Hello,

We are a flying team that enters speed contests for electric gliders, and we build our own aircraft. We need a radio-controlled electric speed glider that we can make and repair through a season. We expect to build six a year, spares included.

The span is 1,500 mm and we want 1.6 kg ready to fly. The drive runs on 14.8 V at 1,000 W, in bursts of up to five seconds, with 45 N of static thrust for the launch. We need at least 45 m/s in level flight under power, then a clean glide. The turns are hard: please design for 12 g.

There is no runway. A helper throws the aircraft, and it comes down on grass without wheels, so it must still fly at 12 m/s. We fly in dry weather from 5 to 40 °C and don't want to re-rig the controls between a cold morning and a hot afternoon.

It must take the packs we own: four-cell lithium-polymer, 3,300 mAh, 133 to 143 mm long, 44 mm wide and 29 to 31 mm high, with XT90 plugs. Changing one in the field may need one hand tool at most. Our transmitters are 2.4 GHz with six channels. In the van everything travels in a box 1.7 m long inside.

Safety matters to us. The motor must stay dead until the last moment before the throw. Anyone must be able to kill it from outside, without a tool, while the radio stays on.

Motor, speed controller, receiver and servos must come out with hand tools, without cutting the airframe.

On cost, this is a middle-priced aircraft: we will pay for what makes it fast, but six a year won't carry much tooling. How it is made, and by whom, is up to you.

Regards,
The team captain

**Design reasoning**

**What the contest asks of the airframe**

A wing of 1.5 m span with 184 mm root chord has 0.25 m² of area. At a lift coefficient of 1.1 and 1.84 kg (the estimate below), it stalls at √(2 × 1.84 × 9.81 / (1.225 × 0.25 × 1.1)) = 10.4 m/s.

The load cases are:
- a 12 g turn with a gust: 85 N up on each wing half, 389 mm out, and 50 N from the pack on its tray
- the launch: 45 N of thrust and 1.4 N m at the propeller
- level flight at 50 m/s, where the dynamic pressure is 1,530 Pa.

**Four choices that set the layout**

| Choice | Taken | Rejected | Why it loses |
|---|---|---|---|
| Propeller | two folding blades, 400 mm | fixed, 400 mm | it reaches 200 mm below the shaft and the belly only 34.5 mm, so an upright blade digs in at landing |
| Drive | small motor, 6.7:1 planetary gearbox | direct drive | at the same torque per gram, the 183 g motor becomes 183 × 6.7 = 1.2 kg |
| Wing | one piece | two halves on a joiner | 1.5 m fits the 1.7 m box, and a joiner would sit where bending is greatest |
| Skins | powder-printed nylon | moulded laminate | a 500 g/m² laminate saves about 130 g on the wing, but every skin needs a mould, for six aircraft a year |

The last choice is the main reason why we miss the mass target. Two ailerons bank the aircraft and two elevator halves pull it round, so the fin has no rudder.

**A nose that pulls and then folds**

At 7,500 rpm a pitch of 0.40 m gives 125 × 0.40 = 50 m/s. The motor then turns at 50,000 rpm. At launch it gives 1.4 / 6.7 = 0.21 N m and draws 92 A; the drive is rated at 100 A for ten seconds. Ideal power for 45 N through a 400 mm disc is 545 W, against about 970 W at the shaft (1.4 N m at an estimated 6,600 rpm), so the thrust is plausible.

Each 11 g blade, with its centre of mass near 87 mm radius, pulls 0.011 × 785² × 0.087 = 590 N. A 4 mm shoulder screw takes that in double shear at 23 MPa. The yoke is 7075 aluminium. A taper collet grips the 6 mm shaft, which runs in two 686 bearings. Each is rated at some 400 N statically, and even a quarter of that along the shaft exceeds the 45 N of thrust. The controller brakes the motor and the airflow folds the blades.

The gearbox bolts to a 3 mm laminate firewall with four M3 screws, and the firewall to the nose with four M2.5 at 21.3 mm radius: 1.4 / (4 × 0.0213) = 16 N each. A plywood former steadies the motor can. Air enters by a submerged belly inlet, passes motor, controller and pack, and leaves at x = 600.

**Carrying 12 g through a nylon wing**

Nylon is too soft to be the beam, so a carbon box spar does that work. Its caps are 15 × 0.6 mm, 17.7 mm apart in the middle: 85 × 389 / 17.7 / 9 = 208 MPa, against some 1,000 MPa that pultruded carbon takes in compression. Two foam webs space the caps, and a braided sleeve carries shear and torsion. The skin is 0.76 mm, with stringers against buckling.

The wing hangs on a front tab and one M6 screw. With the lift at the spar, the tab takes 170 × 197 / 252.5 = 133 N and the screw 37 N. The screw is 197 mm behind the spar. Two 1.3 mm nylon ribs bridge that distance, each stiffened by two 3 × 0.5 mm carbon strips, one high and one low, so that heat doesn't bow the rib.

**Moving the surfaces**

Full dynamic pressure acting at half chord gives a cautious hinge moment.

| Surface | Needed at 50 m/s | Servo gives at the hinge |
|---|---|---|
| Aileron, 638 × 24 mm | 1,530 × 0.0153 × 0.012 = 0.28 N m | 0.48 N m |
| Elevator half, 171 × 14.4 mm | 1,530 × 0.0025 × 0.0072 = 0.03 N m | 0.26 N m |

The hinges are woven tape. The elevator rods are 511 mm from pin to pin and cross in the boom, so one tail servo lies on its tray and the other under it. The middle of each rod is a nylon tube, which grows with the nylon boom; a carbon guide keeps it straight.

**Pieces, materials and processes**

| Pieces | Material | Process | What it asks of the shape |
|---|---|---|---|
| Four fuselage shells, hatch | PA12, from 0.8 mm | powder printing, paint | lengths that fit our machine; bonded laps |
| Wing centre, two panels, fin, tailplane, ailerons | PA12, from 0.76 mm | powder printing, paint | ways out for the powder |
| Elevators, elevator horns | PA12 | powder printing; elevators painted, horns' eyes reamed | small enough to be solid |
| Formers, trays, lip, cleat, screw plate | plywood, 3 and 4 mm | laser cutting | flat; battery tray and lip joined by tabs |
| Firewall, aileron horns | phenolic laminate | laser cutting | flat |
| Spar webs; hinge strips; servo covers | foam; fabric; ABS | laser cutting | flat |
| Spinner cone, hub | aluminium 6061 | turning; hub also milled | round |
| Collet; yoke | aluminium 7075 | turning and milling; milling | few set-ups |
| Wing screw; elevator rods | stainless 303; 304 | turning; wire bending | – |
| Regulator board | FR4 | circuit board | – |

At six a year, none of these needs a mould or die.

**Bought parts and wiring**

We buy the geared motor, blades, controller, receiver, servos, carbon sections, plugs, fuses and fasteners. Power runs from the pack through a 100 A fuse and an arming plug in the right flank to the controller. A 5 A tap ahead of the arming plug feeds the radio, so pulling that plug kills only the motor. Fixed leads run under the battery tray, outboard of it or behind the pack's way. The wing's six-core lead has 120 mm to spare, so the wing can be lifted and unplugged.

**Closing it up, and getting back in**

1. Bond the plywood frame and rod guides into the lower shells, then fit the tailplane and rods.
2. Bond on the upper shells and the fin.
3. Slide the radio tray in through the wing opening and the drive in from the nose. Fit the controller through the belly hatch.
4. Dowel the wing's three lengths together upside down, lay in the spar, then add ailerons and servos.
5. Fit propeller, pack and wing. The arming plug goes in last.

Motor, controller, receiver and servos come out again; the wing servos sit under screwed covers.

**Check against the brief**

| Target | Verdict |
|---|---|
| Six a year, little tooling | met: no moulds or dies |
| Span 1,500 mm | met: 2 × 750 mm |
| 1.6 kg | missed: estimated at 1.84 kg, mainly because of the nylon skins; moulded wing skins would leave 1.84 − 0.13 = 1.71 kg, before balance weights, and the fuselage and tail would have to lose the other 0.11 kg. Will the team pay for the moulds, or accept the heavier aircraft? |
| 14.8 V, 1,000 W, five-second bursts | voltage and bursts met: 92 A, within the drive's 100 A for ten seconds; power missed at the launch, which takes 92 A × 14.8 V = 1,360 W. Will the team allow that, or must we limit the current to 1,000 / 14.8 = 68 A and lose thrust? |
| 45 N static thrust | to be tested |
| 45 m/s level | to be tested, as is the glide with folded blades; pitch speed is 50 m/s |
| 12 g | to be tested; the spar's caps bear 208 of some 1,000 MPa, but their buckling has yet to be worked out |
| Flies at 12 m/s | to be tested; calculated stall 10.4 m/s |
| Hand launch, landing on grass | to be tested |
| 5 to 40 °C without re-rigging | missed unless trimmed by radio: the elevators' neutral drifts by about 5 degrees |
| The team's packs | to be tested with the longest: the cleat slides 10 mm and the opening is 31.6 mm high, but a 143 mm pack has only 1 mm to spare ahead of the regulator board as it is lifted out, and its leads must fold up |
| One tool for a pack change | met: a 3 mm hexagon key |
| 2.4 GHz, six channels | met on band and channels (five used); the receiver must also share the transmitters' protocol, so we need their make |
| 1.7 m box | met: wing 1,500 mm, fuselage 1,002 mm |
| Motor dead until armed, killed by hand | met: the arming plug pulls out of the flank and cuts only the motor's supply |
| Service without cutting | met: through nose, hatch, wing opening and servo covers |
| Repair through a season | not shown: wing, drive and radio can be swapped, but a repair method for the bonded shells and tail is still needed |
| Middle price | not costed |

Three weak spots remain besides the mass, the launch power and the missing repair method (the model has neither a cure for the elevator drift nor aileron balance weights):
- **Elevator drift.** 215 mm of each rod is steel, and 74 mm of plywood tray lies between the tray's screws and the servo's shaft. Both grow about 0.1 mm per metre and kelvin less than nylon. On an 11.4 mm lever that is 0.15 degree per kelvin, or about 5 degrees from 5 to 40 °C. The pilot must trim it out by radio. Rigged at 20 °C, about 13 degrees of up travel remain at 5 °C, and the landing flare is estimated to need 10 to 13. Before release the rods and the servos' mounting must be changed so that together they grow with heat as the boom does. Fixing the tray at the rear former, 86 mm behind the servos' shafts, isn't enough: 215 − 86 = 129 mm would stay uncompensated, which is still over 2 degrees. So rods with less steel, or a fixing further aft, have to be worked out with it.
- **Aileron flutter.** The ailerons are not mass-balanced. We estimate that damping may vanish between 72 and 81 m/s, about where a vertical dive ends. Until its ailerons are balanced, the first aircraft must not dive beyond 60 m/s; after that, faster dives must be approached in steps. Before release each aileron must get a balance weight ahead of its hinge, on an arm below the wing because the cove is only 6 mm deep, sized by a new flutter estimate so that damping lasts to 1.2 times the dive's final speed; this makes the wing heavier and adds some drag.
- **Balance.** We estimate 29% of the mean chord, to be checked before the first throw.

design.py (build123d, millimetres) builds the pieces and their assembly, and ends with product, the parts list, where each made piece names the folder of its shop programs. Its other words: bodies: what moves as one, the first standing still; joins: how the copies of a body hold; joints: a tree, each at 0 in the pose drawn; after: joints that move first; holds_by: the pair that keeps a setting, or hand, or load; stops: copies that meet at the end of a range; loops: pins that close a linkage; couples: gears, screws, belts and cables; cables: drawn only; order: each copy with the way it comes from, and how far; show: about six seconds of the product at work; flexes: a piece that bends as the hinge; in_place: wound, tied or threaded where it sits; yearly: how many are made in a year; spec: the ratings, loads, sizes and flows of such a product; turn: leaves its place by turning; drives: what moves each axis; balances: it walks, flies, swims or balances; unit: two parts of one bought reducer or screw. Part 1 of 3:

FILE: design.py
"""Electric speed glider with a folding propeller, two ailerons and two elevator halves.

Aircraft coordinates: x aft from the spinner's tip, y to the right wing, z up from the thrust line.
"""

import functools
import math
from bisect import bisect

from build123d import *



# Fuselage rows: x, half width at the seam, height and fullness above it, depth and fullness below it
FUSELAGE = [
    (51, 26.0, 26.0, 2.00, 26.0, 2.00),
    (100, 31.0, 31.6, 1.92, 30.0, 2.00),
    (160, 35.6, 37.6, 1.77, 33.2, 2.03),
    (220, 38.5, 41.5, 1.69, 34.3, 2.07),
    (257, 39.6, 42.8, 1.66, 34.5, 2.08),
    (316, 40.6, 43.0, 1.80, 34.5, 2.10),
    (380, 41.0, 40.3, 2.15, 34.5, 2.25),
    (440, 40.9, 36.5, 2.48, 34.5, 2.42),
    (506, 40.3, 32.0, 2.55, 34.5, 2.55),
    (573, 38.6, 26.8, 2.45, 34.0, 2.60),
    (640, 35.4, 22.0, 2.35, 31.6, 2.60),
    (700, 32.1, 18.6, 2.25, 27.6, 2.60),
    (767, 27.2, 15.6, 2.15, 22.0, 2.60),
    (820, 22.6, 13.6, 2.20, 17.4, 2.55),
    (869, 17.5, 12.0, 2.40, 13.0, 2.50),
    (905, 13.0, 11.0, 2.60, 10.2, 2.40),
    (960, 6.0, 9.0, 2.60, 6.5, 2.20),  # keel under the tailplane
]
NOSE_X, BOOM_END, KEEL_END = FUSELAGE[0][0], FUSELAGE[-2][0], FUSELAGE[-1][0]
BELLY = max(row[4] for row in FUSELAGE)
SPLICE_X, SPLICE_LAP = 436, 8  # cross joint of the shells
SHELL_WALL, LIP_HEIGHT, GLUE, SLIP = 0.85, 3, 0.1, 0.3  # glue line; play of what comes apart
RIM_WALL, RIM_FOOT = 2, (18, 23.5)  # thicker wall under the wing, and where it begins at each end
SKIN, RIB, EDGE = 0.76, 0.8, 0.8  # skin, rib and trailing edge of the flying surfaces
# Submerged NACA inlet under the gearbox: x and half width of its plan, height of its ramp at each end
INLET, INLET_RAMP = [(58, 3.5), (70, 4.6), (80, 7.5), (90, 11.3), (98, 13)], (-26.6, -24.3)
OUTLET = (600, 34, 16)  # in the belly, four times the inlet's throat: x, length, width
HATCH_X, HATCH_LENGTH, HATCH_WIDTH = 118, 150.5, 37  # flush in the belly, under the motor's leads, their plug and the speed controller
HATCH_LEDGES, HATCH_FRAME = (0.5, 2.3, 18.5), (2.5, 0.85)  # front, sides, back; the doubler round it: reach, thickness
HATCH_SCREW_X, HATCH_PAD_D, HATCH_PAD, HATCH_TONGUE = 261.5, 9, 2.4, (3, 20)  # tongue: reach, width
INSERT_D, BOSS_D = 4, 8  # M3 heat-set inserts

# Wing
HALF_SPAN, WING_LE, WING_Z, ROOT_CHORD = 750, 257, 27.8, 184.3
WING_SWEEP = 2.36  # forward sweep of the trailing edge; the leading edge is straight
WING_THICK, WING_CAMBER = 0.11, 0.02  # NACA 2411
CENTRE_HALF = 160  # joint of the centre section and the panels
TIP_START = 690
# Tip rows: y, leading edge, trailing edge, thickness, camber
WING_TIP = [
    (700, 257.7, 413.9, 17.0, 0.020),
    (712, 261.5, 416.5, 16.6, 0.019),
    (723, 269.0, 420.6, 15.9, 0.017),
    (732, 280.0, 426.2, 14.9, 0.015),
    (739, 294.0, 431.5, 13.8, 0.012),
    (744.5, 313.0, 436.0, 12.6, 0.009),
    (748, 335.0, 439.0, 11.4, 0.006),
    (HALF_SPAN, 358.0, 440.7, 10.4, 0.004),
]
CENTRE_RIBS, PANEL_RIBS = (40, 100), (245, 326, 389, 470, 550, 640)
RIB_WINDOWS = [(0.14, 0.06), (0.42, 0.055), (0.58, 0.065), (0.735, 0.055)]  # middle and half length, in chords
# Stringers part the upper skin into bays of 31, which buckle at a strain of 0.23 %; a 12 g turn gives 0.14 % at the root
STRINGERS, STRINGER_HEIGHT = [(0.495, 1), (0.66, 1), (0.58, -1)], 4  # place in chords; upper or lower skin
DOWELS, DOWEL_D, DOWEL_LENGTH = (0.045, 0.66), 3, 16  # they set each panel's incidence; places in chords
# Box spar of the wing's full depth: carbon caps on two foam webs, in a braided carbon sleeve
# Its caps bear 180 MPa at 12 g. The sleeve brings the wing to 55 N m2 in torsion: the ailerons reverse at 105 m/s, and a dive ends at 76.
SPAR_X, SPAR_Z, SPAR_LENGTH, SPAR_DEPTH = 309, WING_Z + 2.7, 2 * PANEL_RIBS[4] - 2, (18.8, 16.6)  # depth in the middle and at the ends
CAP_WIDTH, CAP_THICK, WEB_THICK, SLEEVE_WALL = 15, 0.6, 2, 0.25
SPAR_PLAY, SPAR_LEAD_IN, SPAR_LAND, SPAR_UPSTAND = 0.25, 0.4, 2.5, 3  # its channel opens downward; glue lands above, upstands below
BAY_FRONT, FAIRING_GAP = 256, 0.3
FAIRING_PLAN = [(467, 27.6), (495, 24.9), (525, 20.6), (552, 14.3), (567, 8.0)]  # x, half width
FAIRING_HALF, FAIRING_END = 30, 573
SPINE_Y, SPINE_THICK = 8, 1.3  # two centre ribs tie the tab and the screw boss to the spar
# Two carbon strips stiffen each centre rib and hold the wing to its incidence: one high and one low, so that heat doesn't bow it
CARBON_WIDTH, CARBON_THICK = 3, 0.5
KEEL_STRIP_X, KEEL_STRIP_LENGTH, KEEL_GROOVE = 287, 225, 0.4  # the low one lies flat in a groove under the keel
KEEL_Z = SPAR_Z - SPAR_DEPTH[0] / 2 - GLUE  # its top, which is bonded to the spar too
RIB_STRIP_X, RIB_STRIP_Z, RIB_STRIP_LENGTH, RIB_STRIP_SLOPE = 325, 36.8, 175, 3.5  # the high one stands on edge on a ledge
SPINE_ESCAPE_D = 6  # powder leaves the cell between tab and spar by a hole in each, in line with the ribs' front windows
TAB_WIDTH, TAB_HEIGHT, TAB_REACH, TAB_Z = 19, 8, 10, 28.5
TAB_NOSE, TAB_TAPER, TAB_PLAY = 5, (1.2, 0.5, 2), 0.15  # lead-in: length; at the sides, above, below. Its top has no play
FAIRING_RIM, FAIRING_RECESS = 2.5, 1.2  # the fairing's front face is sunk round the tab
SEAT_DRAW = 0.8  # the screw draws the wing on to its saddle by this much before its boss meets the nut
SCREW_X, SCREW_SEAT_Z, SCREW_RECESS_D, SCREW_HOLE_D = 506, 30, 14.5, 7.4
SCREW_HEAD_D, SCREW_HEAD_H, SCREW_LENGTH, SCREW_D, SCREW_COLLAR_D, SCREW_NECK_D = 13, 2.6, 18, 6, 7, 4.6
SCREW_COLLAR, SCREW_THREAD_TOP, SCREW_KEY, SCREW_SOCKET = (-7, -8), -10.6, 3, 2.5
SCREW_CROWN = (2.5, 0.9, 10)  # flat radius, rim height, dome radius

# Ailerons, on a clear woven tape that is laid flush in an open recess of the upper skin
AILERON_Y, AILERON_LENGTH, AILERON_CHORD = 373.5, 638, 24
AILERON_SLANT = 25  # it is longer than the printer's room, and lies slantwise in the powder
AILERON_RANGE, AILERON_GAP, END_GAP = (-12, 35), 0.9, 0.5
AILERON_AXIS_Z, STRIP_SLOPE = 4.5, 9.5  # above the chord; fall of the upper skin at the hinge
STRIP_THICK, AILERON_STRIP, ELEVATOR_STRIP = 0.3, 10, 8  # the hinge gaps are shimmed while the glue sets
SEAL_RADIUS, SEAL_ANGLE, COVE_DEPTH = 6.1, 46, 6.2  # curved gap seal in its cove
ESCAPE_D, ESCAPE_U, ESCAPES = 4, 6, (6, 84, 162, 240)  # powder leaves by holes in the lower skin, each side of the horn; taped over
AILERON_ARM, AILERON_PIN_Z, AILERON_REACH = 13, -11, 66  # servo arm, rod height, servo ahead of the hinge
HORN_THICK, HORN_ROOT = 1.5, (2.5, 13.5)
COVER_U, COVER_V, COVER_THICK = (-82, -33), (-45, 12), 1  # servo cover from the aileron's middle
COVER_SCREWS = [(u, v) for u in (COVER_U[0] + 4, COVER_U[1] - 4) for v in (COVER_V[0] + 3.5, COVER_V[1] - 3.5)]

# Tailplane rows: y, leading edge, thickness; at the tip also the trailing edge
TAIL_TE, TAIL_SWEEP = 995.3, 4.4
TAIL_INCIDENCE = -1  # degrees to the wing's chord: its seat in the boom holds it nose down
TAIL_ROOT = [(0, 864, 7.6), (9, 864.5, 7.6), (17, 869, 7.6), (24, 881, 7.6), (31, 892, 7.6), (38, 898.5, 7.6), (47, 903, 7.6), (58, 905.5, 7.6),
             (70, 906, 7.6)]
TAIL_TIP = [(172, 906, 6.8, 982.1), (179, 906.6, 6.6, 984), (184.5, 909, 6.3, 988.5), (188.5, 914, 5.9, 994), (191, 922, 5.4, 999),
            (192, 930, 5, 1001.5)]
TAIL_SPAR_X, TAIL_SPAR_D, TAIL_SPAR_BORE, TAIL_SPAR_LENGTH, TAIL_RIBS = 930, 5, 4, 320, (80, 155)
ELEVATOR_CHORD, ELEVATOR_LENGTH, ELEVATOR_ROOT, ELEVATOR_THICK, ELEVATOR_GAP = 14.4, 171.4, 0.5, 3.5, 0.7
ELEVATOR_RANGE, ELEVATOR_BEVEL = (-15, 15), 0.45  # the hinge tape lies on the underside, and the nose leans back from it
ROD_Y, ROD_D, ROD_BEND, ROD_LEG = 9.4, 2, 3, 9.3  # pushrod where it crosses the hinge; its bent end, with one diameter of inside radius
KEEPER_Y, KEEPER_THREAD = 6.5, 3.4  # the nut that keeps the bent end in the horn
HORN_PIN_Z, HORN_OFFSET, HORN_WIDTH = 9.5, 4.7, 3.2
LINK_PLAY = 0.03  # in the reamed horn and in the servo's arm: 0.3 degrees at the elevator
ROD_SPAN, ROD_SKEW, ELEVATOR_ARM = 511, 0.75, 11  # pin to pin; off square to the hinge, so that the clevises lie in the open bay; servo arm
# Steel wire behind and studding in front are bonded in a nylon tube, which grows with heat as the boom does
ROD_WIRE, ROD_STUD, ROD_BOND, TUBE_D, TUBE_BORE = 175, 30, 18, 3, 2.05
GUIDE_D, GUIDE_BORE, GUIDE_LENGTH, GUIDE_FROM = 4.5, 4, 310, 166  # a carbon guide keeps it straight from wire to studding

# Fin rows: leading edge x and z, trailing edge x and z, thickness
FIN_FOOT = (760, 10.5, 930, -2, 29)
FIN = [
    (776, 22.5, 935, 10, 25),
    (786, 30, 948, 22, 20.5),
    (796, 39, 956, 35, 17.5),
    (809.5, 54.5, 959, 54.5, 15),
    (820, 70, 958.8, 70, 13.8),
    (829.5, 85, 958.6, 85, 13),
    (841, 107, 958.2, 107, 12),
    (851, 128, 957.8, 128, 11),
    (859, 148, 957.4, 148, 10.2),
    (865.5, 164, 957.1, 164, 9.7),
    (870, 174, 957.8, 174, 9.4),
    (874, 180, 962, 180, 9.2),
    (879.5, 184.5, 970, 184.5, 9),
    (888, 187, 978.5, 187, 8.8),
]
FIN_NOTCH = [(904, 8), (910.5, 16.5), (917.5, 24), (929.5, 33.3), (943.5, 40), (962, 45.5)]  # clears the pushrods
SPIGOT_AT, SPIGOT_SIZE, SPIGOT_DEPTH = 60, (48, 9.5), 4  # the fin's oval spigot in its pedestal

# Spinner and propeller
SPINNER = [(0, 0), (1.5, 5.2), (6, 11.2), (13, 17), (21, 21.5), (29, 24.3), (36, 25.5)]  # x, radius
SPINNER_R, HUB_FRONT, HUB_BACK = 26, SPINNER[-1][0], NOSE_X - 0.7
CONE_FLOOR, CONE_ROOM = 12, [(12, 14.6), (21, 20), (29, 23), (32.5, 24.1)]
REGISTER_D, REGISTER_LENGTH, HUB_BORE_D, HUB_BOSS_D = 48.8, 1.5, 47, 17
PIN_X, PIN_Y, YOKE_THICK, YOKE_HEIGHT, FORK_GAP = 42, 36, 11, 24, 12.1
YOKE_FRONT, YOKE_BACK = PIN_X - YOKE_THICK / 2, PIN_X + YOKE_THICK / 2
YOKE_CHAMFER, YOKE_SLOT, YOKE_BORE, EYE_BORE = 0.8, YOKE_HEIGHT + 0.1, 8.1, 4.1
YOKE_HOLES, YOKE_HOLE_D = (10.5, 20), 8  # lightening holes
YOKE_RELIEF = (31, 1.5)  # length and depth of the cut that balances the heads of the two blade bolts
HUB_HOLES, HUB_HOLE_D, HUB_HOLE_CIRCLE = 6, 10, 33  # lightening holes
PIN_D, PIN_SHOULDER, PIN_THREAD, PIN_LENGTH = 4, 20, 3, 27  # ISO 7379 shoulder screw
EYE_R, HEEL, HEEL_R, ROOT_WIDTH, NECK_X, NECK = 7, 7.2, 3, 11.7, 13, (-9.6, -1.2)
# Blade rows: distance from the pin, offset outward, offset upward, chord, pitch angle, thickness; 400 x 400 (16 x 16 in)
BLADE = [
    (20, 6.2, -1.6, 18, 16, 7.0),
    (27, 6.4, -1.6, 28, 27, 4.6),
    (35, 6.5, -1.0, 37, 32, 3.4),
    (48, 6.4, -1.0, 39, 32, 2.8),
    (70, 6.2, -1.2, 37, 29.5, 2.3),
    (95, 5.8, -1.7, 33, 26, 1.8),
    (120, 5.2, -2.3, 28.5, 22.5, 1.5),
    (140, 4.7, -2.7, 25, 20.5, 1.3),
    (153, 4.3, -3.4, 21, 19, 1.1),
    (160, 3.9, -4.2, 16, 18.5, 1.0),
    (164, 3.3, -5.6, 8, 18, 0.9),
]
BLADE_EDGE, BLADE_OPEN, BLADE_FOLDED = 0.5, 90, {1: -0.55, -1: -0.4}  # the right tip comes to lie on the upper shell, the left on the lower
COLLET_TIP, COLLET_THREAD, COLLET_END, COLLET_D, STEM_D, STEM_THREAD = 5.5, (24, 37), 54, 8, 5, 8.5
STEM_RELIEF_D, STEM_RELIEF, WAIST_D, WAIST_FLATS, FLAT_RUN_OUT = 3.8, 1.6, 6.4, 5.5, 0.2  # a spanner holds the flats while the nut is run on
CONE_TAP_END, CONE_DRILL_END, CONE_MOUTH, REGISTER_PLAY = 4.2, 2.8, 1.8, 0.06
TAPER_END, TAPER_ANGLE, COLLET_BORE_DEPTH, SLIT_WIDTH, SLIT_DEPTH = 53.5, 10, 14, 0.8, 12  # the shaft bottoms, which sets the spinner gap
COLLET_BORE, TAPER_START = 6, YOKE_BACK - 0.3

# Geared motor on the firewall: four M3 on a 25 circle, 6 shaft
FIREWALL_X, FIREWALL_THICK, FIREWALL_D = 54.5, 3, 49
FIREWALL_CIRCLE, FIREWALL_BOSS = 42.6, (7.5, 7)  # four M2.5 from the front, in heat-set inserts; boss width and length
FIREWALL_HOLE, FIREWALL_INSERT_D = 2.9, 3.5
MOUNT_CIRCLE, PILOT_D, SHAFT_D, SHAFT_END = 25, 16, 6, 40
GEARBOX_X, GEARBOX_D, GEARBOX_LENGTH, MOTOR_D, MOTOR_LENGTH = FIREWALL_X + FIREWALL_THICK, 32, 27.5, 36, 50
MOTOR_X = GEARBOX_X + GEARBOX_LENGTH
MODULE, SUN_TEETH, RING_TEETH = 0.25, 17, 97
GEAR_RATIO, PLANET_ORBIT = 1 + RING_TEETH / SUN_TEETH, MODULE * (SUN_TEETH + RING_TEETH) / 4
GEARS_X, GEAR_WIDTH = GEARBOX_X + 18, 7

# Plywood frame and equipment
PLY = 3
FORMER_X = {"motor": 106, "nose": 137, "wing": BAY_FRONT - 4, "middle": 380, "rear": 556, "boom": 745}
MOTOR_LAND, AIR_GAP = 7, 6  # four lands of the motor former carry the can; the cooling air passes along it between them
TRAY_Z, TRAY_HALF, TRAY_TAB, SERVO_TRAY_HALF = -11, 23, 24, 20
PORTAL, PORTAL_Z, LEAD_WINDOW = 44, -17.5, (40, 8.5)  # the nose former bridges the hatch; the wing former is a closed ring behind its opening
SERVO_TRAY_X, SERVO_TRAY_Z, TRAY_SCREWS = 391, TRAY_Z - PLY, [(396, 7), (396, -7)]
# The battery's nose is pushed against one foam pad and under another; a strap and a sliding cleat hold its tail
PAD, PAD_SQUEEZE = (40, 4.5, 3), 1
BATTERY, BATTERY_X = (138, 44, 29), FORMER_X["nose"] + PLY + PAD[2] - PAD_SQUEEZE
BATTERY_END, BATTERY_ROOM = BATTERY_X + BATTERY[0], 31.6  # packs of 133 to 143 by 31 go in
LIP_Z, LIP_WIDTH, LIP_REACH, LIP_PAD, LIP_PAD_RAMP = TRAY_Z + 32.5, 20, 20, (17, 20, 5), (6, 3.8)
CLEAT, CLEAT_TRAVEL, TEE_NUT = (24, 26, PLY), 10, (4, 10, 0.8)  # tee nut: barrel, flange, flange thickness
CLEAT_X = BATTERY_END + CLEAT[0] / 2
STRAP_X, STRAP_WIDTH, STRAP_THICK = 267, 16, 1.2
CONTROLLER, CONTROLLER_X, TAPE, TAPE_X = (70, 31, 13), 178, (84, 14, 3), 161  # it hangs on hook-and-loop tape, as does the motor's plug
MOTOR_PLUG, MOTOR_PLUG_X = (21, 7.5, 12), 160  # three-pole halves; where they meet
RECEIVER, RECEIVER_X = (33, 20, 9), 499
AERIAL, AERIALS = (28, 4, 0.8), [(514, 0, 45), (540, 0, -45)]  # two printed dipoles under the servo tray: x, y, turn
FUSE, FUSE_X, FUSE_Y = (41, 8, 12), 313, 29.5  # MIDI
FEED_FUSE, FEED_FUSE_AT = (12, 3.5, 3.5), (357, 33)
POWER_PLUG, POWER_X = (20, 10, 21), 355  # XT90 halves; they meet in the middle of the bay, on loose leads
ARMING_AT, ARMING_SLEEVE = (297, 47, -8), 12  # mouth of the arming socket, in the right flank under the wing; length of its sleeve
WING_PLUG, WING_PLUG_AT = (22, 8, 10), (411, 24)  # MPX six-pin halves; where they meet
BOARD, BOARD_CORNER, BOARD_X, BOARD_HOLES, SPACER = (56, 38, 1.6), 2, 428, (48, 30), 3
PLATE_Z, PLATE_THICK, PLATE_SIZE, NUT_PITCH, NUT_FLANGE, NUT_BARREL = 18, 4, (32, 66), 21, 1, 8.5
# Sockets on the board: x, y
SOCKETS = {"feed": (-23.5, 5), "controller": (-23.5, -6), "wing": (-11.5, 14.5), "right servo": (17.5, -5.7), "left servo": (17.5, 5.7),
           "receiver": (25, 0)}
SMALL_HOLE, M3_HOLE, TAPPING_PILOT, SUNK_HEAD_D = 2.4, 3.4, 1.7, 6.72  # the first clears M2 and 2.2 screws
# Servos: length, height along the shaft, thickness, shaft from the end, lug height from the middle, screw from the case
WING_SERVO, TAIL_SERVO = (30, 30, 10, 7.5, 0, 3.2), (23.5, 26.5, 8, 6, -3.25, 4.2)
SERVO_GAP, LUG_THICK, ARM_THICK = 2.5, 1.5, 1.5
SERVO_SPACER = 1  # under the tail servos' lugs: the pushrods' wires then cross with 1.7 between them
CLEVIS_FORK, CLEVIS_GAP, CLEVIS_LENGTH, CLEVIS_PIN, ROD_START = 9, 2.3, 16, 1.5, 10
WAVE_WASHER = 0.5  # DIN 137, pressed flat


def tan(degrees):
    return math.tan(math.radians(degrees))


def block(x0, x1, y0, y1, z0, z1):
    return Solid.make_box(x1 - x0, y1 - y0, z1 - z0, Plane((x0, y0, z0)))


def curve(points, tangents=None):
    return Edge.make_spline([Vector(p) for p in points], tangents, parameters=list(range(len(points))), scale=False)


def lines(*points):
    return [Edge.make_line(a, b) for a, b in zip(points, points[1:])]


def fuselage_row(x):
    """The row at x, on a smooth curve through the given rows."""
    xs = [row[0] for row in FUSELAGE]
    k = min(max(bisect(xs, x) - 1, 0), len(xs) - 2)
    step = xs[k + 1] - xs[k]
    t = (x - xs[k]) / step

    def slope(j, i):
        rates = [(FUSELAGE[n + 1][i] - FUSELAGE[n][i]) / (xs[n + 1] - xs[n]) for n in (max(j - 1, 0), min(j, len(xs) - 2))]
        return step * sum(rates) / 2 if rates[0] * rates[1] > 0 else 0

    weights = ((1 + 2 * t) * (1 - t) ** 2, t * (1 - t) ** 2, t * t * (3 - 2 * t), t * t * (t - 1))
    return [sum(w * v for w, v in zip(weights, (FUSELAGE[k][i], slope(k, i), FUSELAGE[k + 1][i], slope(k + 1, i)))) for i in range(1, 6)]


def oval(x, side, inset):
    """Half width, height and fullness of the upper (1) or lower (-1) half section."""
    half, height, upper, depth, lower = fuselage_row(x)
    return (half - inset, height - inset, upper) if side > 0 else (half - inset, depth - inset, lower)


def half_width(x, z, inset=0.0):
    half, height, n = oval(x, 1 if z > 0 else -1, inset)
    return half * (1 - (abs(z) / height) ** n) ** (1 / n)


def arch(x, side, inset=0.0, start=0.0):
    """The half section from right to left, beginning at start above or below the seam."""
    half, height, n = oval(x, side, inset)
    first = math.atan2(start / height, half_width(x, side * start, inset) / half) if start else 0
    points = []
    for k in range(17):
        turn = first + (math.pi - 2 * first) * k / 16
        r = (abs(math.cos(turn)) ** n + abs(math.sin(turn)) ** n) ** (-1 / n)
        points.append((x, half * r * math.cos(turn), side * height * r * math.sin(turn)))
    return curve(points)


def stations(x0, x1):
    count = max(round((x1 - x0) / 30), 1)
    return [x0 + (x1 - x0) * k / count for k in range(count + 1)]


def hull(x0, x1, inset=0.0):
    """The solid upper half of the fuselage; with an inset, the room in it, open below."""
    sections = []
    for x in stations(x0, x1):
        top = arch(x, 1, inset)
        drop = Vector(0, 0, -8)
        floor = lines(top @ 1, top @ 1 + drop, top @ 0 + drop, top @ 0) if inset else lines(top @ 1, top @ 0)
        sections.append(Wire([top, *floor]))
    return Solid.make_loft(sections)


def band(x0, x1, side, outer, inner, start, steps=2):
    """A curved strip between two insets of the shell."""
    sections = []
    for x in (x0 + (x1 - x0) * k / steps for k in range(steps + 1)):
        a, b = arch(x, side, outer, start), arch(x, side, inner, start)
        sections.append(Wire([a, *lines(a @ 1, b @ 1), b, *lines(b @ 0, a @ 0)]))
    return Solid.make_loft(sections)


def lower_shell(x0, x1):
    """The lower half shell, with the lip along each side over which the upper half laps."""
    sections = []
    for x in stations(x0, x1):
        rise = min(LIP_HEIGHT, oval(x, -1, SHELL_WALL)[1] * 0.4)
        outside, inside = arch(x, -1), arch(x, -1, SHELL_WALL, rise)
        foot, top = half_width(x, 0, SHELL_WALL + GLUE), half_width(x, rise, SHELL_WALL + GLUE)
        lip = [(foot, 0), (top, rise), (top - RIB, rise), (foot - RIB, -rise / 3)]
        left, right = ([(x, s * y, z) for y, z in lip] for s in (-1, 1))
        sections.append(Wire([outside, *lines(outside @ 1, *left, inside @ 1), inside, *lines(inside @ 0, *right[::-1], outside @ 0)]))
    return Solid.make_loft(sections)


def foil_z(s, chord, thick, camber, side):
    """Height of the upper (1) or lower (-1) face of a NACA four-digit section, s behind its nose."""
    f = min(max(s / chord, 0), 1)
    mean = camber * (f * (0.8 - f) / 0.16 if f < 0.4 else (0.2 + f * (0.8 - f)) / 0.36)
    half = 5 * thick * (0.2969 * math.sqrt(f) - 0.126 * f - 0.3516 * f**2 + 0.2843 * f**3 - 0.1036 * f**4)
    return chord * mean + side * (half + EDGE * f / 2)


def foil(plane, chord, thick, camber=0.0, wall=0.0, nose=1.8, end=None):
    """A section on the plane, nose at its origin. With a wall: the room in it, from nose to end."""
    height = lambda s, side: foil_z(s, chord, thick, camber, side)
    spread = [1 - math.cos(math.pi * k / 24) for k in range(13)]
    if not wall:
        points = [(chord * f, height(chord * f, 1)) for f in spread[::-1]] + [(chord * f, height(chord * f, -1)) for f in spread[1:]]
        skin = curve([plane.from_local_coords(p) for p in points])
        return Wire([skin, *lines(skin @ 1, skin @ 0)])
    inside = lambda s, side: (s, height(s, side) - side * wall * math.hypot(1, (height(s + 0.1, side) - height(s - 0.1, side)) / 0.2))
    places = [nose + (end - nose) * (0.85 * f + 0.15 * k / 12) for k, f in enumerate(spread)]
    upper, lower = (curve([plane.from_local_coords(inside(s, side)) for s in places]) for side in (1, -1))
    return Wire([upper, *lines(upper @ 1, lower @ 1), lower, *lines(lower @ 0, upper @ 0)])


def across(x, y, z):
    """The plane of a wing section whose nose is at this point."""
    return Plane((x, y, z), x_dir=(1, 0, 0), z_dir=(0, -1, 0))


def chord_at(y):
    return ROOT_CHORD - abs(y) * tan(WING_SWEEP)


def wing_z(x, y, side):
    """Height of the wing's skin above its chord."""
    return foil_z(x - WING_LE, chord_at(y), WING_THICK * chord_at(y), WING_CAMBER, side)


def wing_point(share, y, side=0):
    """x and z at a share of the chord, on the upper (1) or lower (-1) skin or midway (0)."""
    x = WING_LE + share * chord_at(y)
    return x, WING_Z + wing_z(x, y, side)


def wing_section(y, wall=0.0):
    chord = chord_at(y)
    return foil(across(WING_LE, y, WING_Z), chord, WING_THICK * chord, WING_CAMBER, wall, end=chord - 8)


def tail_te(y):
    return TAIL_TE - y * tan(TAIL_SWEEP)


def fin_plane(row):
    return Plane((row[0], 0, row[1]), x_dir=(row[2] - row[0], 0, row[3] - row[1]), z_dir=(row[1] - row[3], 0, row[2] - row[0]))


def fin_section(row, wall=0.0, nose=0.0, short=0.0):
    chord = math.hypot(row[2] - row[0], row[3] - row[1])
    return foil(fin_plane(row), chord, row[4], 0, wall, nose, chord - short)


# Frames of the linkages, right (1) and left (-1): x square to the hinge, y along it
SIDES = {"right": 1, "left": -1}
AILERON_X = WING_LE + chord_at(AILERON_Y) - AILERON_CHORD
WING_FRAME = {s: Pos(AILERON_X, s * AILERON_Y, WING_Z) * Rot(0, 0, s * WING_SWEEP) for s in (1, -1)}
TAIL_FRAME = {s: Pos(tail_te(ROD_Y) - ELEVATOR_CHORD, s * ROD_Y, 0) * Rot(0, 0, s * TAIL_SWEEP) for s in (1, -1)}
TAIL_PIVOT = Pos(TAIL_FRAME[1].position.X, 0, HORN_PIN_Z)
TAIL_SET = TAIL_PIVOT * Rot(0, TAIL_INCIDENCE, 0) * TAIL_PIVOT.inverse()  # the tailplane is pitched about the horns' pins
STRIP_FRAME = Pos(0, 0, AILERON_AXIS_Z) * Rot(0, STRIP_SLOPE, 0)
RIB_STRIP_FRAME = Pos(RIB_STRIP_X, 0, RIB_STRIP_Z) * Rot(0, RIB_STRIP_SLOPE, 0)
COVER_Z = [wing_z(AILERON_X + u, AILERON_Y, -1) for u in COVER_U]
COVER_SLOPE = math.degrees(math.atan2(COVER_Z[1] - COVER_Z[0], COVER_U[1] - COVER_U[0]))
COVER_FRAME = Pos(0, 0, COVER_Z[1] - COVER_U[1] * tan(COVER_SLOPE) - 0.1) * Rot(0, -COVER_SLOPE, 0)
WING_SERVO_AT = Pos(-AILERON_REACH, 0, AILERON_PIN_Z + AILERON_ARM)
ELEVATOR_MIDDLE = ELEVATOR_ROOT + ELEVATOR_LENGTH / 2 - ROD_Y
ELEVATOR_AXIS_Z, ELEVATOR_SLOPE = -(ELEVATOR_THICK + STRIP_THICK) / 2, math.degrees(math.atan2(ELEVATOR_THICK - EDGE, 2 * ELEVATOR_CHORD))
# The pushrods cross in the boom, so one tail servo lies on the tray and the other under it; each shaft is parallel to its hinge
TAIL_SERVO_Z = {s: SERVO_TRAY_Z - PLY / 2 + s * (PLY / 2 + SERVO_SPACER + TAIL_SERVO[2] / 2) for s in (1, -1)}
ROD_RISE = {s: math.asin((HORN_PIN_Z - z - ELEVATOR_ARM) / ROD_SPAN) for s, z in TAIL_SERVO_Z.items()}
ROD_PLAN = {s: TAIL_FRAME[s] * Rot(0, 0, -s * ROD_SKEW) for s in (1, -1)}
ROD_FRAME = {s: ROD_PLAN[s] * Pos(0, 0, HORN_PIN_Z) * Rot(0, -math.degrees(ROD_RISE[s]), 0) for s in (1, -1)}
TAIL_SERVO_AT = {s: ROD_PLAN[s] * Pos(-ROD_SPAN * math.cos(ROD_RISE[s]), 0, TAIL_SERVO_Z[s]) * Rot(0, 0, s * ROD_SKEW) for s in (1, -1)}
LEG_WAY = Vector(0, 1, 0).rotate(Axis.Z, ROD_SKEW)  # of an elevator rod's bent end
FLIP = {1: Rot(0, 0, 0), -1: Rot(180, 0, 0)}
HATCH_Z = 0.1 - fuselage_row(HATCH_SCREW_X)[3]  # face of its screw, just inside the belly


def spot(frame, x=0.0, y=0.0, z=0.0):
    return (frame * Pos(x, y, z)).position


def lug_holes(servo):
    length, height, _, shaft, _, reach = servo
    return [(x, SERVO_GAP + height / 2) for x in (-shaft - reach, length - shaft + reach)]


def rod_at(side, x):
    """Where an elevator's pushrod passes the station x."""
    a, b = spot(ROD_FRAME[side]), spot(ROD_FRAME[side], -ROD_SPAN)
    return a + (b - a) * ((x - a.X) / (b.X - a.X))


# ---------------------------------------------------------------- fuselage


@functools.cache
def centre_skin():
    return Solid.make_loft([wing_section(y) for y in (-CENTRE_HALF, 0, CENTRE_HALF)], ruled=True)


@functools.cache
def fairing_prism(gap, floor):
    """The outline of the fairing behind the wing, seen from above."""
    start = WING_LE + ROOT_CHORD + FAIRING_GAP - gap
    side = [(start, FAIRING_HALF + gap), *((x + gap / 4, y + gap) for x, y in FAIRING_PLAN)]
    with BuildPart() as prism:
        with BuildSketch(Plane.XY.offset(floor)):
            with BuildLine():
                rim = Spline(*side, (FAIRING_END + gap, 0), *((x, -y) for x, y in side[::-1]))
                Line(rim @ 1, rim @ 0)
            make_face()
        extrude(amount=40)
    return prism.part


def wing_seat():
    """What the wing and its fairing take out of the upper shells."""
    return [Pos(0, 0, -0.03) * centre_skin(), block(BAY_FRONT, WING_LE + ROOT_CHORD + 1, -50, 50, WING_Z - GLUE, 60),
            fairing_prism(FAIRING_GAP, PLATE_Z + 3)]


@functools.cache
def tail_seat():
    """What the tailplane takes out of the boom."""
    rows = TAIL_ROOT[3:0:-1] + TAIL_ROOT[:4]
    signs = [-1, -1, -1, 1, 1, 1, 1]
    sections = [foil(across(le - 0.6, s * y, 0), tail_te(y) - le + 0.6, thick + 2 * GLUE) for s, (y, le, thick) in zip(signs, rows)]
    return TAIL_SET * Solid.make_loft(sections)


@functools.cache
def firewall_seat(side):
    """Half of the ring in the nose that centres the firewall, with two of the bosses that it is screwed to"""
    front, back = NOSE_X + 0.5, GEARBOX_X + FIREWALL_BOSS[1]
    with BuildPart() as seat:
        with BuildSketch():
            Polygon((front, 0), (back, 0), *((x, half_width(x, 0, 0.55)) for x in (back, front)), align=None)
        revolve(axis=Axis.X)
        with BuildSketch(Plane.YZ.offset(front)):
            Circle(FIREWALL_D / 2 + GLUE)
        extrude(amount=GEARBOX_X - front, mode=Mode.SUBTRACT)
        with BuildSketch(Plane.YZ.offset(GEARBOX_X)):
            Circle(FIREWALL_D / 2 + SLIP)
            with PolarLocations(FIREWALL_CIRCLE / 2 + 5, 4, 45):
                SlotCenterToCenter(10, FIREWALL_BOSS[0], mode=Mode.SUBTRACT)
            with PolarLocations(FIREWALL_CIRCLE / 2, 4, 45):
                Circle(FIREWALL_INSERT_D / 2)
            Circle(MOTOR_D / 2 + SLIP)
        extrude(amount=FIREWALL_BOSS[1], mode=Mode.SUBTRACT)
        split(bisect_by=Plane.XY.offset(side * (LIP_HEIGHT + 0.5)), keep=Keep.TOP if side > 0 else Keep.BOTTOM)
    return seat.part


def splice_collar(side):
    """The lap on a rear shell that reaches into the front one."""
    start = LIP_HEIGHT + 1
    return [band(SPLICE_X + 0.4, SPLICE_X + 5, side, SHELL_WALL / 2, SHELL_WALL + 0.6, start + 0.4),
            band(SPLICE_X - SPLICE_LAP, SPLICE_X + 4.5, side, SHELL_WALL + GLUE, SHELL_WALL + GLUE + RIB, start)]


def vent(x, length, width):
    with BuildPart() as slot:
        with BuildSketch(Plane.XY.offset(-BELLY - 1)):
            with Locations((x, 0)):
                SlotOverall(length, width)
        extrude(amount=14)
    return slot.part


def inlet(wall):
    """The inlet's duct; with a wall, the trough round it, which is open at the throat."""
    (front, _), (throat, _) = INLET[0], INLET[-1]
    side = [(x - wall * (x == front), y + 1.1 * wall) for x, y in INLET]
    with BuildPart() as duct:
        with BuildSketch(Plane.XY.offset(-BELLY)):
            with BuildLine():
                right, left = Spline(*side), Spline(*((x, -y) for x, y in side))
                Line(right @ 0, left @ 0)
                Line(right @ 1, left @ 1)
            make_face()
        extrude(amount=BELLY)
        split(bisect_by=Plane((front, 0, INLET_RAMP[0] + wall), z_dir=(INLET_RAMP[0] - INLET_RAMP[1], 0, throat - front)), keep=Keep.BOTTOM)
    return duct.part


def arming_sleeve(wall, past=0.0):
    """The sleeve in which the arming socket is bonded; without a wall, its bore."""
    x, y, z = ARMING_AT
    with BuildPart() as sleeve:
        with BuildSketch(across(x, y + past, z)):
            RectangleRounded(POWER_PLUG[2] + 2 * (GLUE + wall), POWER_PLUG[1] + 2 * (GLUE + wall), 0.8 + wall)
        extrude(amount=ARMING_SLEEVE + 2 * past)
    return sleeve.part


def hatch_plan(grow, front=0.0, side=0.0, back=0.0):
    """The hatch seen from below; less its ledges, the opening behind it."""
    with BuildPart() as prism:
        with BuildSketch(Plane.XY.offset(-BELLY - 1)):
            with Locations((HATCH_X + (HATCH_LENGTH + front - back) / 2, 0)):
                RectangleRounded(HATCH_LENGTH + 2 * grow - front - back, HATCH_WIDTH + 2 * (grow - side), 4 + grow - side)
        extrude(amount=15)
    return prism.part


def hatch_layer(outer, inner):
    return band(HATCH_X - 6, HATCH_X + HATCH_LENGTH + 6, -1, outer, inner, 14, steps=6)


def hatch_post(diameter, bottom, top):
    return Pos(HATCH_SCREW_X, 0, HATCH_Z + bottom) * Solid.make_cylinder(diameter / 2, top - bottom)


def make_hatch():
    """Its tongue hooks in at the front, and a countersunk screw holds the back"""
    reach, half, lifted = HATCH_TONGUE[0], HATCH_TONGUE[1] / 2, SHELL_WALL + RIB + SLIP
    with BuildPart() as hatch:
        add(hatch_layer(0, SHELL_WALL) & hatch_plan(0))
        add(hatch_layer(SHELL_WALL / 2, lifted + 0.5) & block(HATCH_X + 1.2, HATCH_X + 5, -half + 0.2, half - 0.2, -40, 0))
        add(hatch_layer(lifted, lifted + 1.2) & block(HATCH_X - reach, HATCH_X + 4.5, -half, half, -40, 0))
        add(hatch_post(HATCH_PAD_D, 0.6, HATCH_PAD))
        with Locations(Pos(HATCH_SCREW_X, 0, HATCH_Z) * FLIP[-1]):  # for ISO 10642 M3
            CounterSinkHole(M3_HOLE / 2, SUNK_HEAD_D / 2, 5, 90)
    return hatch.part


def tray_boss(x, y):
    """A post for the servo tray; its gusset bears on the middle former."""
    top, former = SERVO_TRAY_Z - PLY, FORMER_X["middle"] + PLY + GLUE
    with BuildPart() as boss:
        with BuildSketch(Plane.XY.offset(top)):
            with Locations((x, y)):
                Circle(BOSS_D / 2)
                Circle(INSERT_D / 2, mode=Mode.SUBTRACT)
        extrude(amount=-20)
        with BuildSketch(across(0, y, 0)):
            Polygon((former, -40), (former, top - 6), (x - BOSS_D / 2 + 0.5, top - 2), (x - BOSS_D / 2 + 0.5, -40), align=None)
        extrude(amount=0.5, both=True)
    return boss.part & band(former - 1, x + BOSS_D, -1, SHELL_WALL / 2, 20, 0)


def make_lower_front_shell():
    with BuildPart() as shell:
        add(lower_shell(NOSE_X, SPLICE_X))
        add(firewall_seat(-1))
        for x, y in TRAY_SCREWS:
            add(tray_boss(x, y))
        add(hatch_layer(SHELL_WALL / 2, SHELL_WALL + HATCH_FRAME[1]) & hatch_plan(HATCH_FRAME[0]))
        add(hatch_post(HATCH_PAD_D + 3, 1.3, HATCH_PAD + 1.2))
        add(hatch_post(BOSS_D, HATCH_PAD, HATCH_PAD + 5))
        add(hatch_plan(0, *HATCH_LEDGES), mode=Mode.SUBTRACT)
        add(hatch_layer(-1, SHELL_WALL + 0.02) & hatch_plan(SLIP), mode=Mode.SUBTRACT)
        add(hatch_post(HATCH_PAD_D + 2 * SLIP, -1, HATCH_PAD), mode=Mode.SUBTRACT)
        add(hatch_post(INSERT_D, 0, 10), mode=Mode.SUBTRACT)
        add(inlet(RIB) & band(INLET[0][0] - 3, INLET[-1][0] + 2, -1, SHELL_WALL / 2, 12, 0))
        add(inlet(0), mode=Mode.SUBTRACT)
        add(arming_sleeve(1))
        add(arming_sleeve(0, past=1), mode=Mode.SUBTRACT)
    return shell.part


def make_lower_rear_shell():
    with BuildPart() as shell:
        add(lower_shell(SPLICE_X, KEEL_END))
        for strip in splice_collar(-1):
            add(strip)
        add(vent(*OUTLET), mode=Mode.SUBTRACT)
        add(block(TAIL_ROOT[0][1] - 3, KEEL_END + 1, -30, 30, 0.3, 10), mode=Mode.SUBTRACT)  # the lips end at the tailplane
        add(tail_seat(), mode=Mode.SUBTRACT)
    return shell.part


def make_upper_front_shell():
    front, back = BAY_FRONT + 0.5, SPLICE_X - SPLICE_LAP - 2
    with BuildPart() as under_seat:
        with BuildSketch(Plane.XZ):
            Polygon((front, RIM_FOOT[0]), (back, RIM_FOOT[1]), (back, WING_Z), (front, WING_Z), align=None)
        extrude(amount=50, both=True)
    with BuildPart() as shell:
        add(hull(NOSE_X, SPLICE_X))
        add(hull(NOSE_X - 1, SPLICE_X + 1, SHELL_WALL), mode=Mode.SUBTRACT)
        add(firewall_seat(1))
        add(band(front - 1, back + 1, 1, SHELL_WALL / 2, RIM_WALL, 12) & under_seat.part)
        for cutter in wing_seat()[:2]:
            add(cutter, mode=Mode.SUBTRACT)
    return shell.part


def spigot(inset, above, below):
    with BuildPart() as plug:
        with BuildSketch(fin_plane(FIN[0]).offset(-below)):
            with Locations((SPIGOT_AT, 0)):
                Ellipse(SPIGOT_SIZE[0] - 3 * inset, SPIGOT_SIZE[1] - inset)
        extrude(amount=above + below)
    return plug.part


def make_upper_rear_shell():
    pedestal = Solid.make_loft([fin_section(FIN_FOOT), fin_section(FIN[0])], ruled=True) & block(740, BOOM_END - 0.3, -20, 20, 6, 40)
    shelves = [block(SCREW_X - PLATE_SIZE[0] / 2, SCREW_X + PLATE_SIZE[0] / 2, y - 7, y + 7, PLATE_Z, PLATE_Z + 2) for y in (-33.5, 33.5)]
    inside = hull(SPLICE_X - 1, BOOM_END + 1, SHELL_WALL).cut(*shelves)
    with BuildPart() as shell:
        add(hull(SPLICE_X, BOOM_END))
        add(pedestal)
        add(inside, mode=Mode.SUBTRACT)
        for strip in splice_collar(1):
            add(strip & block(0, BOOM_END, -50, 50, 0, WING_Z - 4))
        for cutter in (*wing_seat(), tail_seat(), spigot(-GLUE, 1, SPIGOT_DEPTH + 6)):
            add(cutter, mode=Mode.SUBTRACT)
    return shell.part


# ---------------------------------------------------------------- wing


def spar_half(y):
    """Half the spar's depth, over its sleeve."""
    return (SPAR_DEPTH[0] + (SPAR_DEPTH[1] - SPAR_DEPTH[0]) * abs(y) / (SPAR_LENGTH / 2)) / 2


def along_span(outline, *ys):
    """A straight-sided solid through the points outline(y) gives, as (x, z), at each y."""
    return Solid.make_loft([Wire.make_polygon([(x, y, z) for x, z in outline(y)]) for y in ys], ruled=True)


def spar_way(*ys):
    """The spar is laid in from below, bedded in epoxy against the upper skin, and closes the lower skin flush."""
    half = CAP_WIDTH / 2 + SLEEVE_WALL + SPAR_PLAY

    def outline(y):
        low, high = SPAR_Z - spar_half(y), SPAR_Z + spar_half(y) + GLUE
        side = [(half + 2 * SPAR_LEAD_IN, low - 0.6), (half, low + 0.6), (half, high)]
        return [*((SPAR_X + u, z) for u, z in side), *((SPAR_X - u, z) for u, z in side[::-1])]

    return along_span(outline, *ys)


def spar_rails(*ys):
    """Two lands under the upper skin, and an upstand on each edge of the lower one: the spar is bonded to all four along its length."""
    half = CAP_WIDTH / 2 + SLEEVE_WALL + SPAR_PLAY
    land = lambda y, s: [(SPAR_X + s * u, SPAR_Z + spar_half(y) + v) for u, v in
                         ((half - SPAR_LAND, -0.3), (half + 0.6, -0.3), (half + 0.6, 1.5), (half - SPAR_LAND, 1.5))]
    upstand = lambda y, s: [(SPAR_X + s * u, SPAR_Z - spar_half(y) + v) for u, v in
                            ((half - 1, -1), (half + RIB, -1), (half + RIB, SPAR_UPSTAND), (half - 1, SPAR_UPSTAND))]
    return [along_span(lambda y: rail(y, s), *ys) for rail in (land, upstand) for s in (1, -1)]


def stringers(y0, y1):
    def outline(y, share, side):
        x, z = wing_point(share, y, side)
        return [(x + u * RIB / 2, z - side * v) for u, v in ((-1, 0.2), (1, 0.2), (1, SKIN + STRINGER_HEIGHT), (-1, SKIN + STRINGER_HEIGHT))]

    return [along_span(lambda y: outline(y, *stringer), y0, y1) for stringer in STRINGERS]


def rib_window(y):
    """Middle of the window behind the spar, through which the servo lead runs."""
    return wing_point(RIB_WINDOWS[1][0], y)


def wing_rib(y, thick=RIB, flange=2.0, windows=RIB_WINDOWS):
    """A rib with its windows, and the flanges by which it is bonded to the spar."""
    with BuildPart() as rib:
        with BuildSketch(across(0, y, 0)):
            with Locations((WING_LE + ROOT_CHORD / 2, WING_Z)):
                Rectangle(ROOT_CHORD + 10, 50)
            for share, half in windows:
                with Locations(wing_point(share, y)):
                    Ellipse(half * chord_at(y), 0.28 * (wing_point(share, y, 1)[1] - wing_point(share, y, -1)[1]), mode=Mode.SUBTRACT)
        extrude(amount=thick / 2, both=True)
        if flange:
            with Locations((SPAR_X, y, SPAR_Z)):
                Box(CAP_WIDTH + 2 * (SLEEVE_WALL + SPAR_PLAY + RIB + GLUE), 2 * flange, 40)
    return rib.part


def dowel_places(side):
    return [Pos(x, side * CENTRE_HALF, z) * Rot(-90, 0, 0) for x, z in (wing_point(share, CENTRE_HALF) for share in DOWELS)]


def hinge_recess(half):
    return STRIP_FRAME * block(-AILERON_STRIP / 2 - 0.2, AILERON_STRIP / 2 + 0.2, -half, half, -STRIP_THICK / 2 - 0.02, 2)


def under_recess(u):
    return AILERON_AXIS_Z - STRIP_THICK / 2 - RIB - u * tan(STRIP_SLOPE)


@functools.cache
def aileron_bay(side):
    """The cut-out for an aileron with the cove and the recess of its hinge strip; and the rear web round it."""
    half, nose = AILERON_LENGTH / 2 + END_GAP, -AILERON_GAP / 2
    skin = wing_z(AILERON_X - COVE_DEPTH / 2, AILERON_Y, -1) + RIB
    with BuildPart() as bay:
        with BuildSketch(Plane.XZ):
            Polygon((nose, 12), (nose, under_recess(nose)), (-COVE_DEPTH, under_recess(-COVE_DEPTH)), (-COVE_DEPTH, skin), (-3, skin), (-3, -8),
                    (40, -8), (40, 12), align=None)
        extrude(amount=half, both=True)
        add(hinge_recess(half))
    return WING_FRAME[side] * bay.part, WING_FRAME[side] * block(-COVE_DEPTH - RIB, 40, -half - RIB, half + RIB, -12, 20)


def wing_tab():
    """It lifts against the top of its socket; the tapered nose finds the socket as the wing slides along its saddle."""
    tip, (side, above, below) = BAY_FRONT + FAIRING_GAP - TAB_REACH, TAB_TAPER
    with BuildPart() as tab:
        for x, taper in ((tip, 1), (tip + TAB_NOSE, 0), (WING_LE + 8, 0)):
            with BuildSketch(Plane.YZ.offset(x)):
                with Locations((0, TAB_Z + taper * (below - above) / 2)):
                    RectangleRounded(TAB_WIDTH - 2 * taper * side, TAB_HEIGHT - taper * (above + below), 1.2)
        loft(ruled=True)
    return tab.part


def keel_foot(side):
    """The flange along a keel's lower edge, and the groove in it that places the carbon strip."""
    x0, x1, y, half = KEEL_STRIP_X - SLIP, KEEL_STRIP_X + KEEL_STRIP_LENGTH + SLIP, side * SPINE_Y, CARBON_WIDTH / 2 + 2 * GLUE
    return (block(x0 - RIB, x1 + RIB, y - half - RIB, y + half + RIB, KEEL_Z - KEEL_GROOVE, KEEL_Z + RIB),
            block(x0, x1, y - half, y + half, KEEL_Z - CARBON_THICK, KEEL_Z))

def rib_ledge(side):
    """The ledge on a centre rib's outer face, and the way by which the carbon strip slides on to it from under the fairing's tail."""
    inner, face, edge = (side * (SPINE_Y + u) for u in (-SPINE_THICK / 2, SPINE_THICK / 2, SPINE_THICK / 2 + RIB))
    return (RIB_STRIP_FRAME * block(-SLIP - RIB, RIB_STRIP_LENGTH, *sorted((inner, edge)), -RIB, CARBON_WIDTH),
            RIB_STRIP_FRAME * block(-SLIP, FAIRING_END - RIB_STRIP_X, *sorted((face, edge)), 0, CARBON_WIDTH + SLIP))


def make_wing_centre():
    front, behind, nut_top = BAY_FRONT + FAIRING_GAP, WING_LE + ROOT_CHORD + FAIRING_GAP, PLATE_Z + NUT_FLANGE
    plan = block(front, behind + 0.5, -FAIRING_HALF - 0.15, FAIRING_HALF + 0.15, WING_Z + 0.1, 60).fuse(fairing_prism(0, WING_Z - 4))
    rim = arch(front - 1, 1, FAIRING_RIM)
    recess = Solid.extrude(Face(Wire([rim, *lines(rim @ 1, rim @ 0)])), (1 + FAIRING_RECESS, 0, 0))
    fairing = (hull(front - 2, FAIRING_END + 2) & plan) - recess
    under_fairing = hull(front + 3, FAIRING_END + 4, SHELL_WALL) & block(front + 4, behind - 12, -24, 24, WING_Z + 0.6, 60).fuse(
        block(behind - 13, behind + 2, -22, 22, WING_Z + 2.2, 60), block(behind + 1, FAIRING_END + 3, -40, 40, WING_Z - 6, 60))
    plug_x, plug_z = WING_PLUG_AT
    with BuildPart() as room:
        add(Solid.make_loft([wing_section(y, SKIN) for y in (-CENTRE_HALF - 1, 0, CENTRE_HALF + 1)], ruled=True))
        add(under_fairing)
        for s in (1, -1):
            add(aileron_bay(s)[1], mode=Mode.SUBTRACT)
            for y in CENTRE_RIBS:
                add(wing_rib(s * y), mode=Mode.SUBTRACT)
            add(wing_rib(s * CENTRE_HALF, 2 * RIB, 4), mode=Mode.SUBTRACT)
            add(wing_rib(s * SPINE_Y, SPINE_THICK, SPINE_Y + 1, RIB_WINDOWS[1:]), mode=Mode.SUBTRACT)
            add(stringers(s * SPINE_Y, s * CENTRE_HALF), mode=Mode.SUBTRACT)
            add(spar_rails(s * SPINE_Y, s * CENTRE_HALF), mode=Mode.SUBTRACT)
            with Locations(*dowel_places(s)):
                Cylinder(DOWEL_D / 2 + 1, DOWEL_LENGTH, mode=Mode.SUBTRACT)
            add(block(behind - 20, FAIRING_END + 5, s * SPINE_Y - SPINE_THICK / 2, s * SPINE_Y + SPINE_THICK / 2, 0, 60), mode=Mode.SUBTRACT)
        add(block(front - 1, WING_LE + 10, -SPINE_Y, SPINE_Y, 0, 60), mode=Mode.SUBTRACT)  # root of the tab
        with BuildSketch(across(0, 0, 0)):
            with Locations(wing_point(RIB_WINDOWS[0][0], SPINE_Y)):
                Circle(SPINE_ESCAPE_D / 2)
        extrude(amount=SPINE_Y + SPINE_THICK, both=True)
        with Locations((plug_x, 0, plug_z)):  # seat of the plug
            Box(WING_PLUG[0] + 2.4, WING_PLUG[1] + 2.4, 14, mode=Mode.SUBTRACT)
        with Locations((SCREW_X, 0, WING_Z)):  # hard point
            Cylinder(SCREW_RECESS_D / 2 + 1.5, 20, mode=Mode.SUBTRACT)
    with BuildPart() as centre:
        add(centre_skin())
        add(fairing)
        add(room.part, mode=Mode.SUBTRACT)
        add(wing_tab())
        for s in (1, -1):  # keels carry the fairing's load forward under the wing, to the spar
            with BuildSketch(across(0, s * SPINE_Y, 0)):
                Polygon((SPAR_X, KEEL_Z + RIB), (SPAR_X, KEEL_Z), (KEEL_STRIP_X + KEEL_STRIP_LENGTH, KEEL_Z), (SCREW_X + 30, WING_Z - 3.5),
                        (behind + 2, WING_Z - 3.5), (behind + 2, WING_Z + 1), align=None)
            extrude(amount=SPINE_THICK / 2 - GLUE, both=True)
            for seat, strip_way in (keel_foot(s), rib_ledge(s)):
                add(seat)
                add(strip_way, mode=Mode.SUBTRACT)
        with Locations((SCREW_X, 0, nut_top + SEAT_DRAW)):
            Cylinder(6, 6, align=(Align.CENTER, Align.CENTER, Align.MIN))
        with Locations((SCREW_X, 0, SCREW_SEAT_Z + 5)):
            CounterBoreHole(SCREW_HOLE_D / 2, SCREW_RECESS_D / 2, 5, 20)
        with Locations((plug_x, 0, plug_z + 1)):
            Box(WING_PLUG[0] + GLUE, WING_PLUG[1] + GLUE, 16, mode=Mode.SUBTRACT)
        add(spar_way(-CENTRE_HALF - 1, 0, CENTRE_HALF + 1), mode=Mode.SUBTRACT)
        for s in (1, -1):
            add(aileron_bay(s)[0], mode=Mode.SUBTRACT)
            with Locations(*dowel_places(s)):
                Cylinder((DOWEL_D + GLUE) / 2, DOWEL_LENGTH + 1, mode=Mode.SUBTRACT)
    return centre.part


@functools.cache
def make_right_panel():
    tip = [foil(across(le, y, WING_Z), te - le, thick, camber) for y, le, te, thick, camber in WING_TIP]
    tip_room = [foil(across(le, y, WING_Z), te - le, thick, camber, SKIN + 0.05 * k, 1.8 + 1.5 * k, te - le - 9 - 2 * k)
                for k, (y, le, te, thick, camber) in enumerate(WING_TIP[:-2], 1)]
    frame, cover = WING_FRAME[1], WING_FRAME[1] * COVER_FRAME
    servo = frame * WING_SERVO_AT * FLIP[-1]
    lugs = [Pos(spot(servo, x, y, -LUG_THICK / 2)) for x, y in lug_holes(WING_SERVO)]
    posts = [cover * Pos(u, v, COVER_THICK) for u, v in COVER_SCREWS]
    servo_room = frame * block(*COVER_U, COVER_V[0] + 6, COVER_V[1] - 6, -12, WING_SERVO_AT.position.Z + WING_SERVO[2] / 2 + SLIP)
    upward = (Align.CENTER, Align.CENTER, Align.MIN)
    with BuildPart() as room:
        add(Solid.make_loft([wing_section(y, SKIN) for y in (CENTRE_HALF - 1, TIP_START)], ruled=True))
        add(Solid.make_loft([wing_section(TIP_START, SKIN), *tip_room]))
        add(aileron_bay(1)[1], mode=Mode.SUBTRACT)
        add(wing_rib(CENTRE_HALF, 2 * RIB, 4), mode=Mode.SUBTRACT)
        for y in PANEL_RIBS:
            add(wing_rib(y, flange=2 if y < SPAR_LENGTH / 2 else 0), mode=Mode.SUBTRACT)
        add([stringer - servo_room for stringer in stringers(CENTRE_HALF, PANEL_RIBS[-1])], mode=Mode.SUBTRACT)
        add(spar_rails(CENTRE_HALF, PANEL_RIBS[4]), mode=Mode.SUBTRACT)
        with Locations(*dowel_places(1)):
            Cylinder(DOWEL_D / 2 + 1, DOWEL_LENGTH, mode=Mode.SUBTRACT)
        add(cover * block(COVER_U[0] - 1.2, COVER_U[1] + 1.2, COVER_V[0] - 1.2, COVER_V[1] + 1.2, -3, COVER_THICK + RIB),
            mode=Mode.SUBTRACT)  # servo frame
        with Locations(*lugs, *posts):
            Cylinder(2.6, 20, align=upward, mode=Mode.SUBTRACT)
    with BuildPart() as panel:
        add(Solid.make_loft([wing_section(y) for y in (CENTRE_HALF, TIP_START)], ruled=True))
        add(Solid.make_loft([wing_section(TIP_START), *tip]))
        add(room.part, mode=Mode.SUBTRACT)
        add(spar_way(CENTRE_HALF - 1, SPAR_LENGTH / 2 + 0.5), mode=Mode.SUBTRACT)
        with Locations(*dowel_places(1)):
            Cylinder((DOWEL_D + GLUE) / 2, DOWEL_LENGTH + 1, mode=Mode.SUBTRACT)
        add(aileron_bay(1)[0], mode=Mode.SUBTRACT)
        add(cover * block(COVER_U[0] - 0.2, COVER_U[1] + 0.2, COVER_V[0] - 0.2, COVER_V[1] + 0.2, -3, COVER_THICK), mode=Mode.SUBTRACT)
        add(cover * block(COVER_U[0] + 2.5, COVER_U[1] - 2.5, COVER_V[0] + 7, COVER_V[1] - 7, 0, COVER_THICK + RIB + 0.5), mode=Mode.SUBTRACT)
        with Locations(*lugs, *posts):  # pilots for 2.2 tapping screws
            Cylinder(TAPPING_PILOT / 2, 6.2, align=upward, mode=Mode.SUBTRACT)
    return panel.part


def make_left_panel():
    with BuildPart() as panel:
        add(mirror(make_right_panel(), Plane.XZ, mode=Mode.PRIVATE))
    return panel.part


def make_aileron():
    nose = AILERON_GAP / 2
    top, bottom = (lambda u, s=s: s * EDGE / 2 + (wing_z(AILERON_X, AILERON_Y, s) - s * EDGE / 2) * (1 - u / AILERON_CHORD) for s in (1, -1))
    wall, root, thin = nose + RIB, AILERON_STRIP / 2 + 1.1, AILERON_CHORD - 6.5
    with BuildPart() as cell:
        with BuildSketch(Plane.XZ):
            Polygon((wall, bottom(wall) + SKIN), (thin, bottom(thin) + SKIN), (thin, top(thin) - SKIN - 0.02), (root, top(root) - SKIN - 0.02),
                    (root, under_recess(root)), (wall, under_recess(wall)), align=None)
        extrude(amount=AILERON_LENGTH, both=True)
        Box(2 * AILERON_CHORD, HORN_THICK + 4, 20, mode=Mode.SUBTRACT)  # solid round the horn
    with BuildPart() as aileron:
        with BuildSketch(Plane.XZ):
            Polygon((nose, bottom(nose)), (AILERON_CHORD, -EDGE / 2), (AILERON_CHORD, EDGE / 2), (nose, top(nose)), align=None)
            with BuildLine():  # gap seal
                outer, inner = (CenterArc((0, AILERON_AXIS_Z), r, 270 - SEAL_ANGLE, SEAL_ANGLE + 10) for r in (SEAL_RADIUS, SEAL_RADIUS - RIB))
                Line(outer @ 0, inner @ 0)
                Line(outer @ 1, inner @ 1)
            make_face()
        extrude(amount=AILERON_LENGTH / 2, both=True)
        add(cell.part, mode=Mode.SUBTRACT)
        add(hinge_recess(AILERON_LENGTH), mode=Mode.SUBTRACT)
        with Locations(*((ESCAPE_U, s * y, bottom(ESCAPE_U)) for y in ESCAPES for s in (1, -1))):
            Cylinder(ESCAPE_D / 2, 3, mode=Mode.SUBTRACT)
        add(block(HORN_ROOT[0] - GLUE, HORN_ROOT[1] + GLUE, -HORN_THICK / 2 - GLUE / 2, HORN_THICK / 2 + GLUE / 2, -5, 1.2), mode=Mode.SUBTRACT)
    with BuildPart() as slantwise:
        add(aileron.part, rotation=(AILERON_SLANT, 0, 0))
    return slantwise.part
